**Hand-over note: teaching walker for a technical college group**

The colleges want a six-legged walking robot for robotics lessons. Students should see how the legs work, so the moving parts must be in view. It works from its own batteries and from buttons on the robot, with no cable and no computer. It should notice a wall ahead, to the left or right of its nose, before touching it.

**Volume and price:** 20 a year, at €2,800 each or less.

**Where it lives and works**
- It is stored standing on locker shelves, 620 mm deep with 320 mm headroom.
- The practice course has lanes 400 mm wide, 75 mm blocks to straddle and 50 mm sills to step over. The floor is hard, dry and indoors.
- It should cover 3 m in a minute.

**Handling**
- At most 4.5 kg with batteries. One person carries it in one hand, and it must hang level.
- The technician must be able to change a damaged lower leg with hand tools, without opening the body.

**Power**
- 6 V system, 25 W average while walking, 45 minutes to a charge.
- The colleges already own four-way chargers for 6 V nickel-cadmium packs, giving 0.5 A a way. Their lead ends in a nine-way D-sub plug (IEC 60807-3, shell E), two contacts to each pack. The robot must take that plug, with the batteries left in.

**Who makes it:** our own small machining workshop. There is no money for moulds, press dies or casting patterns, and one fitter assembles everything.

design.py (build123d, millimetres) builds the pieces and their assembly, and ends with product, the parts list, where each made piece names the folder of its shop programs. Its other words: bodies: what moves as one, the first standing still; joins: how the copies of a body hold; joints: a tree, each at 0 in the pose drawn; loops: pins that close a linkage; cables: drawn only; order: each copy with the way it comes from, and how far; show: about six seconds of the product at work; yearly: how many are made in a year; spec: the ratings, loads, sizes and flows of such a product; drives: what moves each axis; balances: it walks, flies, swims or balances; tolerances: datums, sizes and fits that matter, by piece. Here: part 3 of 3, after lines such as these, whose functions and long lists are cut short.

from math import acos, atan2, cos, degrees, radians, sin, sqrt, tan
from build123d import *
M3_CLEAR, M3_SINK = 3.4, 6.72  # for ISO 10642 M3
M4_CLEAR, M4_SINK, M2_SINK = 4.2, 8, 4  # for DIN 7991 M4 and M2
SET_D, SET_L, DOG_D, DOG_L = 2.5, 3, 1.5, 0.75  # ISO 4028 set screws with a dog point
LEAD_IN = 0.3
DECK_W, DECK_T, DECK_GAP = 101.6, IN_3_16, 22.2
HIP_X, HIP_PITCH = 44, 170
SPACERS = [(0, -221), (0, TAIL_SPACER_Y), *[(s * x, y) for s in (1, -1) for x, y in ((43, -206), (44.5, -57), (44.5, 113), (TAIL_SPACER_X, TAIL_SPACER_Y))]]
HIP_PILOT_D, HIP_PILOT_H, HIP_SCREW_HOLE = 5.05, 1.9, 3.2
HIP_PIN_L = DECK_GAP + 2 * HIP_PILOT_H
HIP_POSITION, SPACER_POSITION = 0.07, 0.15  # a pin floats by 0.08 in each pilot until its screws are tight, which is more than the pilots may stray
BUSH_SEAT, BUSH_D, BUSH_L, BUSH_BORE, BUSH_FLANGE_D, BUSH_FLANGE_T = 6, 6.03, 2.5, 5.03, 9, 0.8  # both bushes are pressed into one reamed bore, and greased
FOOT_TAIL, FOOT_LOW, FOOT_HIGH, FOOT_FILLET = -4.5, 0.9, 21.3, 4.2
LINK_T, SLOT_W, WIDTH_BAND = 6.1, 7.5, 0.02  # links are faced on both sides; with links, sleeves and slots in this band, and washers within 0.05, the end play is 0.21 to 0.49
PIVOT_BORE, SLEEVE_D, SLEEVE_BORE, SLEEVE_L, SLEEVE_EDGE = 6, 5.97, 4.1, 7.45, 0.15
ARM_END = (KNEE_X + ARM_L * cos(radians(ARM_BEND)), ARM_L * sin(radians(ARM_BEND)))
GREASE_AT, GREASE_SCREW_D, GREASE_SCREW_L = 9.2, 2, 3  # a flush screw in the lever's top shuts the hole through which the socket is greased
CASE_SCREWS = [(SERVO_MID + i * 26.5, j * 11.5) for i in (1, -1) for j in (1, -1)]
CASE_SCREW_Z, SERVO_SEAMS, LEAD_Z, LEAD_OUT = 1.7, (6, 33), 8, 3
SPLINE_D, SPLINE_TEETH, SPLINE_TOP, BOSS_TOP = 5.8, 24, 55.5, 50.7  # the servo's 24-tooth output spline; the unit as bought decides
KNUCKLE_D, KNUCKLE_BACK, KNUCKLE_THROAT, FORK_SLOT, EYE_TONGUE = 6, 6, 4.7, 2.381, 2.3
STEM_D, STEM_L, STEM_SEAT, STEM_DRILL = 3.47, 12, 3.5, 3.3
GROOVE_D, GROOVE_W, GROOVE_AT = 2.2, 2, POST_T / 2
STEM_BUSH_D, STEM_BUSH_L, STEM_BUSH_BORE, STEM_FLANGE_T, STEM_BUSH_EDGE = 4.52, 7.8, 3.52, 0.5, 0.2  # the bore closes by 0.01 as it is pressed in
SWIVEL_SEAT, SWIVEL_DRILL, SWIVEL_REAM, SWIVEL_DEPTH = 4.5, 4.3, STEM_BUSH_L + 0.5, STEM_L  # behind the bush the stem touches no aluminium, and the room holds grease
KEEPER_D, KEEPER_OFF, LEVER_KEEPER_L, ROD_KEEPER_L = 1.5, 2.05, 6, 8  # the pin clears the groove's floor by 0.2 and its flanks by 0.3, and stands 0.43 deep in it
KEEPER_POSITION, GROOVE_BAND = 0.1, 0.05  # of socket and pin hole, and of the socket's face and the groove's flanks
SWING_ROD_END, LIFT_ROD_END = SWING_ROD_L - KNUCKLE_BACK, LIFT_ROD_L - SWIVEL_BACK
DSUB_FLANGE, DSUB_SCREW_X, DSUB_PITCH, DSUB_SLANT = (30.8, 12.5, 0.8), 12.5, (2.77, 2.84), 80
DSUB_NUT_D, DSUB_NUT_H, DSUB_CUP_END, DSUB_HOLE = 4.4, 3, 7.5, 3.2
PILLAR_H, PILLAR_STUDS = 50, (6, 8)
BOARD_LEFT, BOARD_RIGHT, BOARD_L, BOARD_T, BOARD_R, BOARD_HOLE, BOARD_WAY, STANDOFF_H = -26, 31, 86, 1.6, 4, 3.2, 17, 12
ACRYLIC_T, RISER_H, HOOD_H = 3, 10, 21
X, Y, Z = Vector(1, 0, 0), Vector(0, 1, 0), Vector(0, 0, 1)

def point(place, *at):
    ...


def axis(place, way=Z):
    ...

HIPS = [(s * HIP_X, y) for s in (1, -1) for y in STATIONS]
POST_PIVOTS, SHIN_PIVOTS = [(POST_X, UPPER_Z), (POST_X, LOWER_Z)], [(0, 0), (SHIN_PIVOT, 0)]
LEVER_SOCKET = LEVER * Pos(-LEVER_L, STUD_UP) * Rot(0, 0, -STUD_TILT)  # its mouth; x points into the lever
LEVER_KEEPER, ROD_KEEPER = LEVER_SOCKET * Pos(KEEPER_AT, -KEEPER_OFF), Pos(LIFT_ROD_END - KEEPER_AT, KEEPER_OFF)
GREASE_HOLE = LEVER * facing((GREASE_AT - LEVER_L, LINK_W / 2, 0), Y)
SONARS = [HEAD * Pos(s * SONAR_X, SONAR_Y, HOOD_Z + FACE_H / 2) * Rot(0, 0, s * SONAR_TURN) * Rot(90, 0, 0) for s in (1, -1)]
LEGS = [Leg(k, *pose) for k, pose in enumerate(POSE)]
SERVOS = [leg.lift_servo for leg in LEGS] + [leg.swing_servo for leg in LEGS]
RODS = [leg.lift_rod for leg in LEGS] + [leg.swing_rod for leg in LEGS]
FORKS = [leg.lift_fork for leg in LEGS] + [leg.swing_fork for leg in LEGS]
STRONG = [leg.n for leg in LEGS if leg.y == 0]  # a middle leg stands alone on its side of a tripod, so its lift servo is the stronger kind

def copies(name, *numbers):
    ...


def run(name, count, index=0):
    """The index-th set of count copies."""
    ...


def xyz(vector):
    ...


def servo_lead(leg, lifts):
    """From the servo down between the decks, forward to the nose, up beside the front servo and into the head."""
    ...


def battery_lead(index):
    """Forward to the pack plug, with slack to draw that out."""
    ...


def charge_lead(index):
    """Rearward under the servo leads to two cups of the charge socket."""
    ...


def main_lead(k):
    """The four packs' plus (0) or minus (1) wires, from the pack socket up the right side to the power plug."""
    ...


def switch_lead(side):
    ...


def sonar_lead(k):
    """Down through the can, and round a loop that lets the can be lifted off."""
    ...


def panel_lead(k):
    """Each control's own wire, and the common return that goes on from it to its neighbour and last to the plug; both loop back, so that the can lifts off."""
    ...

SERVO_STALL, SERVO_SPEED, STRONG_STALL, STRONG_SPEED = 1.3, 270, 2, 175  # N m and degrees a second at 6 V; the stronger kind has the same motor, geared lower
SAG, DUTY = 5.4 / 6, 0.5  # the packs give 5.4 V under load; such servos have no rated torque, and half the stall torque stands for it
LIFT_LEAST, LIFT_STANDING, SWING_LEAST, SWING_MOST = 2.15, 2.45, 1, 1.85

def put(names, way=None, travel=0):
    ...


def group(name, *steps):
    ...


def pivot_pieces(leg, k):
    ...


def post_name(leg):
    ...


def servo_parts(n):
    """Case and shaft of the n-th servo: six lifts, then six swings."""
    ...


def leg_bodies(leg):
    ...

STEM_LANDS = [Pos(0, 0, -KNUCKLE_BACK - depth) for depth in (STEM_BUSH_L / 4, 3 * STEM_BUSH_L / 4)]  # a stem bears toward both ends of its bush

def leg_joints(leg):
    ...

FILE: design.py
def leg_loops(leg):
    name = leg.name
    return [{"between": [f"{name} lower link", f"{name} shin"], "at": xyz(leg.pivots[3].position), "axis": xyz(axis(leg.post))},
            *[{"between": [f"{name} lift rod", f"{name} lift eye"], "at": xyz((leg.lift_eye * land).position), "axis": xyz(axis(leg.lift_eye))} for land in STEM_LANDS],
            {"between": [f"{name} swing rod", f"{name} hip"], "at": xyz(leg.swing_fork.position), "axis": xyz(Z)}]


def drive(joint, n, least, slowest):
    """Torques hold over the whole range."""
    stall, speed = (STRONG_STALL, STRONG_SPEED) if n in STRONG else (SERVO_STALL, SERVO_SPEED)
    return {"joint": joint, "by": servo_parts(n), "rated": round(DUTY * SAG * stall * least, 2), "peak": round(SAG * stall * least, 2), "speed": round(SAG * speed / slowest), "brake": False}


def leg_drives(leg):
    return [drive(f"{leg.name} swing", leg.n + 6, SWING_LEAST, SWING_MOST), drive(f"{leg.name} lift", leg.n, LIFT_LEAST, LIFT_STANDING)]


def servo_steps(leg, kind):
    """A servo on its blocks or bracket. Knuckle, rod and horn are pinned together on the bench, where an anvil bears each far cheek, and then go on the spline."""
    n = leg.n + 6 * (kind == "Swing")
    up, rod, fork = axis(SERVOS[n - 1]), RODS[n - 1], FORKS[n - 1]
    first = 4 * ((leg.n - 1) % 3) + 2 * (leg.side < 0)
    if kind == "Swing":
        mounts, keep = [put(f"Swing bracket-{leg.n}", -X * leg.side, 35)], put(f"Stem set screw-{leg.n}", axis(rod), 6)
        link = [put(f"Push rod-{leg.n}", axis(rod, X), 20)]
    else:
        mounts, keep = [put(BLOCK_NAMES[first + k], X * s, 15) for k, s in enumerate((1, -1))], put(f"Rod keeper-{n}", axis(rod), 10)
        link = [put(f"Pivot ball-{n}", up, 6), group(f"rod {n}", put(f"Lift rod-{n}"), put(f"Stem bush-{n + 6}", axis(rod, X), 10)), put(f"@rod {n}", axis(rod, X), 22)]
    return group(f"servo {n}", put(servo_parts(n)), put(run("Case screw", 4, n - 1), -up, 25),  # the servo is sold with these screws in
                 *mounts, put(run("Servo screw", 4, n - 1), up, 14),
                 group(f"crank {n}", put(f"{kind} horn-{leg.n}"), *link, put(f"Rod pin-{n}", axis(rod), 12),
                       group(f"knuckle {n}", put(f"Knuckle fork-{n}"), put(f"Knuckle eye-{n}", axis(fork), 10), put(f"Knuckle pin-{n}", axis(fork, X), 8)),
                       put(f"@knuckle {n}", axis(rod, X), STEM_L + 1), keep),
                 put(f"@crank {n}", up, 8), put(f"Horn screw-{n}", up, 10))


def hip_steps(leg):
    """The knuckle's stem slides into the post, so whichever of the two has room to come along the stem goes in last. The pin then goes up through the post into its pilot."""
    n, along = leg.n, axis(leg.swing_socket, X) * (STEM_L + 1)
    servo = [servo_steps(leg, "Swing"), {"put": [f"@servo {n + 6}"], "path": [xyz(-along), xyz(X * leg.side * 40)]} if leg.swing < 0 else put(f"@servo {n + 6}", X * leg.side, 50),
             put(run("Bracket screw", 2, n - 1), Z, 22)]
    post = [group(f"post {n}", put(post_name(leg)), put(f"Hip bush-{2 * n - 1}", -Z, 6), put(f"Hip bush-{2 * n}", Z, 6), *link_steps(leg, 1)),
            put(f"@post {n}", axis(leg.hip, X), 30) if leg.swing < 0 else {"put": [f"@post {n}"], "path": [xyz(along), xyz(X * leg.side * 30)]},
            put(f"Hip pin-{n}", -Z, 30), put(f"Hip screw-{n}", Z, 12)]
    return [*(post + servo if leg.swing < 0 else servo + post), put(f"Stem set screw-{n + 6}", axis(leg.hip, X), 6)]


def link_steps(leg, k):
    """The upper (0) or lower (1) link, with its sleeves and washers, into the post."""
    n, heads, (link, place) = leg.n, axis(leg.post), (("Upper link", leg.upper), ("Lower link", leg.lower))[k]
    near, far = pivot_pieces(leg, k), pivot_pieces(leg, k + 2)
    way_in = [axis(place, X) * 32] if k else [axis(leg.lift_socket, X) * (STEM_L + 1), axis(leg.hip, X) * 20]
    lever = [] if k else [put(f"Stem bush-{n}", -axis(leg.lift_socket, X), 10), put(f"Grease screw-{n}", axis(leg.upper * GREASE_HOLE), 5)]
    return [group(f"{link} {n}", put(f"{link}-{n}"), *lever, put([near[0], far[0]], heads, 10), put([near[1], far[1]], heads, 3), put([near[2], far[2]], -heads, 3)),
            {"put": [f"@{link} {n}"], "path": [xyz(move) for move in way_in]}, put(f"Post pivot screw-{2 * n - 1 + k}", heads, 20)]


def leg_steps(leg):
    n = leg.n
    return [*link_steps(leg, 0), put(f"Stem keeper-{n}", axis(leg.post), 8), group(f"shin {n}", put(f"Shin-{n}"), put(f"Foot tip-{n}", axis(leg.shin, X), 10)),
            put(f"@shin {n}", axis(leg.shin, Y), 20), put(run("Shin pivot screw", 2, n - 1), axis(leg.post), 18)]


def battery_steps(k):
    cells = run("Cell", 5, k)
    return [group(f"battery {k + 1}", put([f"Battery holder-{k + 1}", *run("Contact eyelet", 4, k)]), put(f"Pack fuse-{k + 1}", -X, 20), put(cells[:3], X, 20), put(cells[3:], -X, 20)),
            put(f"@battery {k + 1}", Z, 70)]


BLOCK_NAMES = run("Head post", 2) + run("Servo block", 2) + run("Handle post", 2) + copies("Servo block", *range(3, 9))
BUTTONS = run("Red button", 2) + run("Black button", 4)
PLUGS = run("Servo plug", 12) + run("Sonar plug", 2) + ["Panel plug-1", "Power plug-1", "Switch plug-1"]
EDGINGS = run("Bay edging", 4) + run("Notch edging", 10) + run("Nose edging", 2)

ORDER = [
    put("Upper deck-1"), put(EDGINGS, Z, 8), put(run("Deck spacer", 10), -Z, 5), put(run("Deck screw", 10), Z, 12),
    *[step for leg in LEGS for step in hip_steps(leg)],
    *[step for leg in LEGS for step in (servo_steps(leg, "Lift"), put(f"@servo {leg.n}", Z, 70))], put(copies("Deck screw", *range(21, 45)), -Z, 12),
    group("lower deck", put("Lower deck-1"), put(run("Wire saddle", 3), Z, 8), put("Pack socket-1", Z, 8),
          put("Charge bracket-1", Z, 8), put(run("Charge screw", 2), Z, 8), put("Charge socket-1", -Y, 20), put(run("Charge screw", 2, 1), Y, 8)),
    put("@lower deck", -Z, 25), put(run("Hip screw", 6, 1), -Z, 12), put(run("Deck screw", 10, 1), -Z, 12),  # the screws of both decks are tightened only now, the hips' first
    *[step for leg in LEGS for step in leg_steps(leg)],
    group("head lid", put("Head lid-1"), put("Neck grommet-1", Z, 6), put("Switch plate-1", Z, 5), put(["Power switch-1", "Power rocker-1"], -Z, 20), put(run("Board standoff", 4), Z, 20), put(run("Board screw", 4), -Z, 8)),
    put("@head lid", Z, 30), put(run("Head pillar", 2), Z, 25),
    group("board", put("Controller board-1"), put(PLUGS, Z, 5)), put("@board", Z, 50), put(run("Board screw", 4, 1), Z, 8),
    group("head can", put("Head can-1"), put("Sonar grommet-1", Z, 6),
          *[put([button, button.replace("-", " cap-")], -Z, 12) for button in BUTTONS], put(run("Button nut", 6), Z, 9), put(run("Lamp", 2), Z, 15), put(run("Lamp nut", 2), -Z, 14),
          put("Hood riser-1", Z, 5), put("Hood plate-1", Z, 5), put(run("Hood standoff", 4), Z, 5), put(run("Riser screw", 4), -Z, 25),
          *[step for k in range(2) for step in (
              group(f"sonar {k + 1}", put([f"Sonar module-{k + 1}", *run("Sonar transducer", 2, k)]), put(f"Hood face-{k + 1}", axis(SONARS[k]), 14)), put(f"@sonar {k + 1}", Z, 25))],
          *[put(divider, Z, 25) for divider in run("Hood divider", 6)], put("Hood plate-2", Z, 5), put(run("Hood screw", 4), Z, 12)),
    put("@head can", Z, 50), put(run("Knurled nut", 2), Z, 10),
    *[step for k in range(4) for step in battery_steps(k)], {"put": run("Battery strap", 2), "in_place": "wound"}, put("Pack plug-1", X, 20), {"put": run("Cable tie", 2), "in_place": "tied"},
    group("handle", put("Handle-1"), {"put": ["Handle grip-1"], "along": "Handle-1"}), put("@handle", Z, 20),
    *[step for k, s in enumerate((1, -1)) for step in (
        put(f"Handle washer-{k + 1}", (Z - Y).normalized(), 15), put(f"Disc spring-{k + 1}", (Z - Y).normalized(), 15), put(f"Handle screw-{k + 1}", X * s, 24), put(f"Handle nut-{k + 1}", -X * s, 8),
        put(f"Handle lock pin-{k + 1}", X * s, 13))]]  # squeezed in between a gripper's jaws

JOINS = [
    *[[bush, post_name(leg), "press"] for leg in LEGS for bush in run("Hip bush", 2, leg.n - 1)],
    *[[f"Rod pin-{n}", rod, "press"] for n, rod in enumerate(run("Lift rod", 6) + run("Push rod", 6), 1)],
    *[[f"Knuckle pin-{n}", f"Knuckle fork-{n}", "press"] for n in range(1, 13)],
    *[[f"Stem bush-{n}", seat, "press"] for n, seat in enumerate(run("Upper link", 6) + run("Lift rod", 6), 1)],
    *[[f"Stem keeper-{leg.n}", f"Upper link-{leg.n}", "press"] for leg in LEGS],  # squeezed in between a gripper's jaws
    *[[f"Rod keeper-{leg.n}", f"Lift rod-{leg.n}", "press"] for leg in LEGS], *[[f"Handle lock pin-{n}", f"Handle post-{n}", "press"] for n in (1, 2)],
    *[[f"Pivot washer-{k + 1}", f"Pivot sleeve-{k // 2 + 1}", "press"] for k in range(48)],
    *[[edging, "Upper deck-1", "glue"] for edging in EDGINGS], *[[f"Cable tie-{n}", f"Handle post-{n}", "tie"] for n in (1, 2)],
    *[[cell, f"Battery holder-{k + 1}", "snap"] for k in range(4) for cell in run("Cell", 5, k)],
    *[[f"Pack fuse-{k + 1}", f"Contact eyelet-{4 * k + 4}", "solder"] for k in range(4)],  # its lower tab is soldered to the bay's spring too
    *[[f"Battery strap-{k // 2 + 1}", f"Battery holder-{k + 1}", "tie"] for k in range(4)],  # drawn tight round both holders and the lower deck, and closed on itself by its hooks
    *[[part, "Lower deck-1", "glue"] for part in ["Pack socket-1", *run("Wire saddle", 3)]],  # by their adhesive pads
    ["Pack plug-1", "Pack socket-1", "snap"],
    ["Handle grip-1", "Handle-1", "press"],  # slid on wide, and shrunk by heat
    ["Switch plate-1", "Head lid-1", "glue"], *[["Power switch-1", sheet, "snap"] for sheet in ("Head lid-1", "Switch plate-1")],
    *[[plug, "Controller board-1", "solder"] for plug in PLUGS],
    *[[part, "Hood plate-1", "glue"] for part in run("Hood face", 2) + run("Hood divider", 6)],
    *[[f"Sonar transducer-{k + 1}", f"Hood face-{k // 2 + 1}", "glue"] for k in range(4)]]  # with hot melt, which lets go again


def stride(lifted, swing, lift):
    """One tripod is raised by lift and swung to swing; the other bears the body and swings the other way."""
    move = {}
    for leg in LEGS:
        up = leg.n % 2 == lifted
        move[f"{leg.name} lift"] = lift if up else 0
        move[f"{leg.name} swing"] = leg.y / HIP_PITCH * 8 + (swing if up else -swing) - leg.swing
    return move


def made(name, material, finish):
    return {name: {"folder": name.lower().replace(" ", "_"), "material": material, "finish": finish}}


def bought(name, sold_as, finish=None, material=None, grams=None, threads=None, **more):
    words = {"bought": sold_as, "finish": finish, "material": material, "grams": grams, "threads": threads, **more}
    return {name: {word: value for word, value in words.items() if value}}


def thread(male, d, pitch, start, end, at=(0, 0)):
    return {"male": male, "d": d, "pitch": pitch, "from": [*at, start], "to": [*at, end]}


def tolerances(datums, *features):
    return {"general": "ISO 2768-mK", "datums": [xyz(Vector(p)) for p in datums], "features": [{**feature, "at": xyz(Vector(feature["at"]))} for feature in features]}


def deck_tolerances(face, inward):
    """A deck seats on its inner face, and is measured from two pilots that lie at diagonally opposite corners."""
    pilots = [(x + HIP_PILOT_D / 2, y, face + inward) for x, y in HIPS]
    return tolerances([(HIP_X + HIP_PILOT_D, 0, face), pilots[0], pilots[-1]], *({"at": p, "size": "H8", "position": HIP_POSITION} for p in pilots),
                      *({"at": (x + (HIP_PILOT_D + HIP_SCREW_HOLE) / 4, y, face + inward * HIP_PILOT_H), "place": HIP_POSITION / 2} for x, y in HIPS),
                      *({"at": (x + M3_CLEAR / 2, y, face + inward), "position": SPACER_POSITION} for x, y in SPACERS))


def width_tolerances(width, *places, middle=0):
    """Two faces across z, at each of the places."""
    faces = [(*p, middle + s * width / 2) for p in places for s in (-1, 1)]
    return tolerances(faces[:1], *({"at": face, "place": WIDTH_BAND} for face in faces[1:]))


def post_tolerances():
    """The slots' width, and the foot's height, which with the bushes' flanges sets the hip's end play."""
    slots = width_tolerances(SLOT_W, *((x + BESIDE_PIVOT, y) for x, y in POST_PIVOTS))
    return tolerances([*slots["datums"], (0, FOOT_LOW, ON_FLANGE)], *slots["features"], {"at": (0, FOOT_HIGH, ON_FLANGE), "place": WIDTH_BAND})


def keeper_features(socket, keeper):
    return [{"at": point(socket, STEM_BUSH_L / 2, 0, SWIVEL_SEAT / 2), "size": "H7", "position": KEEPER_POSITION}, {"at": point(socket, 0, (SWIVEL_SEAT + LEAD_IN) / 2 + STEM_BUSH_EDGE, 0), "place": GROOVE_BAND},
            {"at": point(keeper, KEEPER_D / 2, 0, LINK_T / 2 - LEAD_IN), "position": KEEPER_POSITION}]


BESIDE_PIVOT, ON_FLANGE, LIFT_ROD_SOCKET = (M4_SINK + PIVOT_BORE) / 4, (BUSH_D + BUSH_FLANGE_D) / 4, Pos(LIFT_ROD_END, 0) * Rot(0, 0, 180)
GROOVE_FLANKS = [((GROOVE_D + STEM_D) / 4, 0, -KNUCKLE_BACK - GROOVE_AT + s * GROOVE_W / 2) for s in (1, -1)]
TOLERANCES = {
    "Upper deck": deck_tolerances(0, 1), "Lower deck": deck_tolerances(DECK_T, -1),
    "Hip pin": width_tolerances(HIP_PIN_L, (2, 0), middle=HIP_PIN_L / 2), "Deck spacer": width_tolerances(DECK_GAP, (2, 0), middle=DECK_GAP / 2),
    "Lower link": width_tolerances(LINK_T, (0, BESIDE_PIVOT)), "Pivot sleeve": width_tolerances(SLEEVE_L, ((SLEEVE_D + SLEEVE_BORE) / 4, 0)),
    "Shin": width_tolerances(SLOT_W, *((x + BESIDE_PIVOT, y) for x, y in SHIN_PIVOTS)),
    **dict.fromkeys(("Left hip post", "Right hip post"), post_tolerances()), "Hip bush": width_tolerances(BUSH_FLANGE_T, (ON_FLANGE, 0), middle=-BUSH_FLANGE_T / 2),
    "Upper link": tolerances([(0, BESIDE_PIVOT, -LINK_T / 2), (PIVOT_BORE / 2, 0, 0), (ARM_END[0] + PIVOT_BORE / 2, ARM_END[1], 0)],
                             {"at": (0, BESIDE_PIVOT, LINK_T / 2), "place": WIDTH_BAND}, *keeper_features(LEVER_SOCKET, LEVER_KEEPER)),
    "Lift rod": tolerances([(LIFT_ROD_END, 0, BESIDE_PIVOT), point(LIFT_ROD_SOCKET, STEM_BUSH_L / 2, 0, SWIVEL_SEAT / 2)], keeper_features(LIFT_ROD_SOCKET, ROD_KEEPER)[-1]),
    **dict.fromkeys(("Knuckle fork", "Knuckle eye"), tolerances([((STEM_D + KNUCKLE_D) / 4, 0, -KNUCKLE_BACK), (STEM_D / 2, 0, -KNUCKLE_BACK - GROOVE_AT / 2)],
                                                                *({"at": flank, "place": GROOVE_BAND} for flank in GROOVE_FLANKS)))}

ALU, BARE, STEEL, BLACK = "aluminium 6061-T6", "aluminium", "zinc steel", "black plastic"
SERVO_NAME = "quarter-scale hobby servo 59 x 29 x 50, 6 V, 1.3 N m and 1.8 A stalled, with gearbox, ball bearing and potentiometer"
STRONG_NAME = "quarter-scale hobby servo 59 x 29 x 50, 6 V, 2 N m and 1.8 A stalled, with metal gearbox, ball bearings and potentiometer"
EDGING_NAME = "self-adhesive U-section edging for 4.8 mm plate, cut to length"
SONAR_NAME, SWITCH_NAME = "ultrasonic ranging module SRF04, 40 kHz, 5 V", "snap-in rocker switch 19 x 13, 16 A"
HOLDER_NAME = "battery holder 6 x AA, 2 x 3, with contact springs and eyelets"
RED_NAME, BLACK_NAME = "sub-miniature push button M5, red, 0.5 A", "sub-miniature push button M5, black, 0.5 A"

product = {
    "name": "Ziggy 2 six-legged walking robot",
    "yearly": 20,
    "pieces": {
        **{k: v for name in ("Upper deck", "Lower deck", "Servo block", "Handle post", "Head post", "Swing bracket", "Left hip post", "Right hip post", "Upper link", "Lower link", "Shin", "Push rod", "Lift rod")
           for k, v in made(name, ALU, BARE).items()},
        **made("Deck spacer", "brass C360", "brass"), **made("Pivot sleeve", "brass C360", "brass"), **made("Hip bush", "phosphor bronze", "bronze"),
        **made("Stem bush", "phosphor bronze", "bronze"), **made("Handle", "brass C260", "brass"), **made("Charge bracket", "aluminium 5052-H32", BARE),
        **{k: v for name in ("Hip pin", "Knuckle fork", "Knuckle eye") for k, v in made(name, "stainless steel 303", "stainless steel").items()},
        **{k: v for name in ("Head can", "Head lid", "Switch plate") for k, v in made(name, "stainless steel 304", "stainless steel").items()},
        **{k: v for name in ("Hood plate", "Hood face", "Hood divider", "Hood riser") for k, v in made(name, "acrylic", BLACK).items()},
        **made("Controller board", "FR4", "green plastic"),
        **bought("Servo", SERVO_NAME, BLACK, "PA6-GF30", 103, [thread(False, 2, 0.4, CASE_SCREW_Z, 24, p) for p in CASE_SCREWS]),
        **bought("Servo shaft", SERVO_NAME, "brass", "brass C360", 3, [thread(False, 3, 0.5, SPLINE_TOP, SPLINE_TOP - 8)]),
        **bought("Middle servo", STRONG_NAME, BLACK, "PA6-GF30", 117, [thread(False, 2, 0.4, CASE_SCREW_Z, 24, p) for p in CASE_SCREWS]),
        **bought("Middle servo shaft", STRONG_NAME, "brass", "brass C360", 3, [thread(False, 3, 0.5, SPLINE_TOP, SPLINE_TOP - 8)]),
        **bought("Case screw", "ISO7045 M2x20"), **bought("Servo screw", "ISO7380 M4x8", STEEL), **bought("Horn screw", "ISO7045 M3x6"),
        **bought("Lift horn", "heavy-duty double servo horn 30 mm, 24-tooth spline", "white plastic", "PA6", 0.8),
        **bought("Swing horn", "double servo horn 46 mm, 24-tooth spline, its idle arm cut short", "white plastic", "PA6", 1.1),
        **bought("Pivot ball", "pivot ball 5 mm for model linkages, bore 2.5", "chrome", "hardened shaft steel", 0.3),
        **bought("Rod pin", "ISO2338 2.5x10"), **bought("Knuckle pin", "ISO2338 2x6"),
        **bought("Stem keeper", "ISO 8750 coiled spring pin 1.5 x 6", "stainless steel", "stainless spring steel 301", 0.06),
        **bought("Rod keeper", "ISO 8750 coiled spring pin 1.5 x 8", "stainless steel", "stainless spring steel 301", 0.08),
        **bought("Hip screw", "ISO10642 M3x10", STEEL), **bought("Handle lock pin", "ISO2338 3x12"),
        **bought("Grease screw", "DIN 7991 M2x3 countersunk socket screw", "stainless steel", "stainless steel 304", 0.08, [thread(True, GREASE_SCREW_D, 0.4, -1, -GREASE_SCREW_L)]),
        **bought("Stem set screw", "ISO 4028 M2.5x3 set screw with dog point, thread lock", "blackened steel", "alloy steel 42CrMo4", 0.07, [thread(True, SET_D, 0.45, 0, DOG_L - SET_L)]),
        **bought("Deck screw", "ISO10642 M3x10", STEEL), **bought("Bracket screw", "ISO10642 M3x10", STEEL), **bought("Foot tip", "ISO7380 M4x8", STEEL),
        **bought("Post pivot screw", "DIN 7991 M4x18 countersunk socket screw, thread lock", "stainless steel", "stainless steel 304", 1.9, [thread(True, 4, 0.7, -2, -18)]),
        **bought("Shin pivot screw", "DIN 7991 M4x16 countersunk socket screw, thread lock", "stainless steel", "stainless steel 304", 1.7, [thread(True, 4, 0.7, -2, -16)]),
        **bought("Pivot washer", "self-retaining nylon washer for a 6 mm shaft, 9 x 0.5", "white plastic", "PA6", 0.02),
        **bought("Handle grip", "heavy-wall heat-shrink sleeve 12/4", BLACK, "TPE", 4),
        **bought("Handle screw", "ISO7045 M5x20"), **bought("Handle washer", "ISO7089 M5"), **bought("Handle nut", "ISO7040 M5"),
        **bought("Disc spring", "disc spring 12 x 5.2 x 0.6, free height 0.95", "stainless steel", "stainless spring steel 301", 0.4),
        **bought("Battery holder", HOLDER_NAME, BLACK, "PP", 14), **bought("Contact eyelet", HOLDER_NAME, "chrome", "brass C260", 0.2),
        **bought("Cell", "NiCd cell AA 1.2 V 1 Ah", "#303830 plastic", "mild steel S235", 21), **bought("Pack fuse", "resettable strap fuse for battery packs, 15 V, holds 3.5 A", "chrome", "nickel silver", 1),
        **bought("Battery strap", "hook-and-loop strap 19 mm", "#141414 fabric", "fabric", 4, flexible=True),
        **bought("Pack plug", "keyed plug Micro-Fit 3.0 for wires, 8 ways, 8.5 A, shrouded contacts", BLACK, "PA6", 1.5),
        **bought("Pack socket", "keyed in-line socket Micro-Fit 3.0, 8 ways, 8.5 A", BLACK, "PA6", 1.8),
        **bought("Charge socket", "D-sub socket, 9 ways, 5 A, gold contacts for 500 matings, solder cups, M3 clinch nuts", STEEL, "mild steel S235", 6,
                 [thread(False, 3, 0.5, 0, -DSUB_NUT_H, (s * DSUB_SCREW_X, 0)) for s in (1, -1)]), **bought("Charge screw", "ISO7045 M3x6"),
        **bought("Bay edging", EDGING_NAME, "black rubber", "rubber EPDM", 1.1), **bought("Notch edging", EDGING_NAME, "black rubber", "rubber EPDM", 0.2),
        **bought("Nose edging", EDGING_NAME, "black rubber", "rubber EPDM", 0.2), **bought("Cable tie", "cable tie 2.5 x 100", BLACK, "PA6", 0.2, flexible=True),
        **bought("Wire saddle", "self-adhesive wire saddle 13 x 25", BLACK, "PA6", 0.5),
        **bought("Head pillar", "hexagon standoff M3 x 50, a stud at each end", "aluminium", ALU, 3.8,
                 [thread(True, 3, 0.5, 0, -PILLAR_STUDS[0]), thread(True, 3, 0.5, PILLAR_H, PILLAR_H + PILLAR_STUDS[1])]), **bought("Knurled nut", "DIN466 M3"),
        **bought("Neck grommet", "grommet 17 for a 20 mm hole", "black rubber", "rubber", 0.6), **bought("Sonar grommet", "grommet 6 for an 8 mm hole", "black rubber", "rubber", 0.2),
        **bought("Power switch", SWITCH_NAME, BLACK, "PA6", 4), **bought("Power rocker", SWITCH_NAME, "#d02818 plastic", "PA6", 0.7),
        **bought("Board standoff", "hexagon standoff M3 x 12, tapped through", "aluminium", ALU, 0.6, [thread(False, 3, 0.5, 0, STANDOFF_H)]),
        **bought("Board screw", "ISO7045 M3x6"),
        **bought("Servo plug", "keyed plug and socket KK 254, 3 ways, 4 A", "white plastic", "PA6", 0.6),
        **bought("Sonar plug", "keyed plug and socket KK 254, 4 ways, 4 A", "white plastic", "PA6", 0.8),
        **bought("Panel plug", "keyed plug and socket KK 254, 9 ways, 4 A", "white plastic", "PA6", 1.6),
        **bought("Power plug", "keyed plug and socket Micro-Fit 3.0, 8 ways, 8.5 A", BLACK, "PA6", 3),
        **bought("Switch plug", "keyed plug and socket KK 254, 2 ways, 4 A", "white plastic", "PA6", 0.4),
        **bought("Red button", RED_NAME, "chrome", "brass C360", 1.5, [thread(True, 5, 0.5, 0, 4)]), **bought("Red button cap", RED_NAME, "#e02818 plastic", "ABS", 0.1),
        **bought("Black button", BLACK_NAME, "chrome", "brass C360", 1.5, [thread(True, 5, 0.5, 0, 4)]), **bought("Black button cap", BLACK_NAME, BLACK, "ABS", 0.1),
        **bought("Button nut", "panel nut M5 x 0.5", "chrome", "brass C360", 0.3, [thread(False, 5, 0.5, 0, 1.5)]),
        **bought("Lamp", "LED 3 mm with its resistor, green, 5 V 10 mA, in a chrome bezel M6", "chrome", "brass C360", 1.5, [thread(True, 6, 0.5, 0, -8)]),
        **bought("Lamp nut", "panel nut M6 x 0.5", "chrome", "brass C360", 0.3, [thread(False, 6, 0.5, 0, 2)]),
        **bought("Hood standoff", "round nylon standoff M3 x 21, tapped through", BLACK, "PA6", 0.4, [thread(False, 3, 0.5, 0, HOOD_H)]),
        **bought("Hood screw", "ISO7045 M3x10"), **bought("Riser screw", "ISO7045 M3x20"),
        **bought("Sonar module", SONAR_NAME, "#103018 plastic", "FR4", 5), **bought("Sonar transducer", SONAR_NAME, "aluminium", ALU, 2.5, inside="#a89c8c paint")},
    "bodies": {"body": ["Upper deck-1"], **{k: v for leg in LEGS for k, v in leg_bodies(leg).items()}},
    "joins": JOINS,
    "joints": [joint for leg in LEGS for joint in leg_joints(leg)],
    "loops": [loop for leg in LEGS for loop in leg_loops(leg)],
    "drives": [each for leg in LEGS for each in leg_drives(leg)],
    "balances": True,
    # Rails: four of 6 V, each from its own pack of five cells to one row of three servo plugs: 1 A walking, 5.4 A with all three stalled (21.6 A in all). The packs are never joined.
    # Each goes through its resettable fuse (holds 3.5 A, trips at 6.3), a 20 AWG pair, the pack plug in the nose and the power plug to its MOSFET on the board.
    # The rocker switch, on the switch plug, works all four MOSFETs and so stops all drives.
    # The controller reads each servo's current across 0.02 ohm. When any one stays above 1.2 A for 2 s, it shuts all four MOSFETs until the rocker is switched off and on.
    # The controller reads each rail through a divider of its own, and sits the robot down and ends the pulses when any one falls to 5 V.
    # Each pack also has a 22 AWG pair, behind its fuse, to the charge socket in the tail, which takes a four-way NiCd charger (0.5 A a pack) with the robot switched off.
    # 5 V, 0.15 A, for the controller, the sonars and the lamps, comes from whichever pack stands highest, through a step-up converter and a regulator, which hold it from 2.5 V in.
    # It branches off ahead of the MOSFETs, and the rocker switches its regulator too.
    # Each servo holds its own driver and potentiometer, and has one three-wire lead of 22 AWG, lengthened to reach its servo plug (minus, 6 V, pulse).
    # Each sonar has four wires to a sonar plug (5 V, echo, trigger, minus); buttons and lamps go to the panel plug, with one common return.
    "cables": [*[wire for leg in LEGS for lifts in (0, 1) for wire in servo_lead(leg, lifts)], *[wire for k in range(4) for wire in battery_lead(k) + charge_lead(k)],
               *main_lead(0), *main_lead(1), *switch_lead(1), *switch_lead(-1), *sonar_lead(0), *sonar_lead(1), *[wire for k in range(8) for wire in panel_lead(k)]],
    "order": ORDER,
    "tolerances": TOLERANCES,
    "show": [{"move": stride(lifted, swing, lift), "seconds": seconds} for lifted in (1, 0, 1, 0) for swing, lift, seconds in ((0, 30, 0.7), (-18, 0, 0.7))],
    "spec": {"grams": 3300, "volts": 6, "watts": 25, "run_hours": 0.75},
}
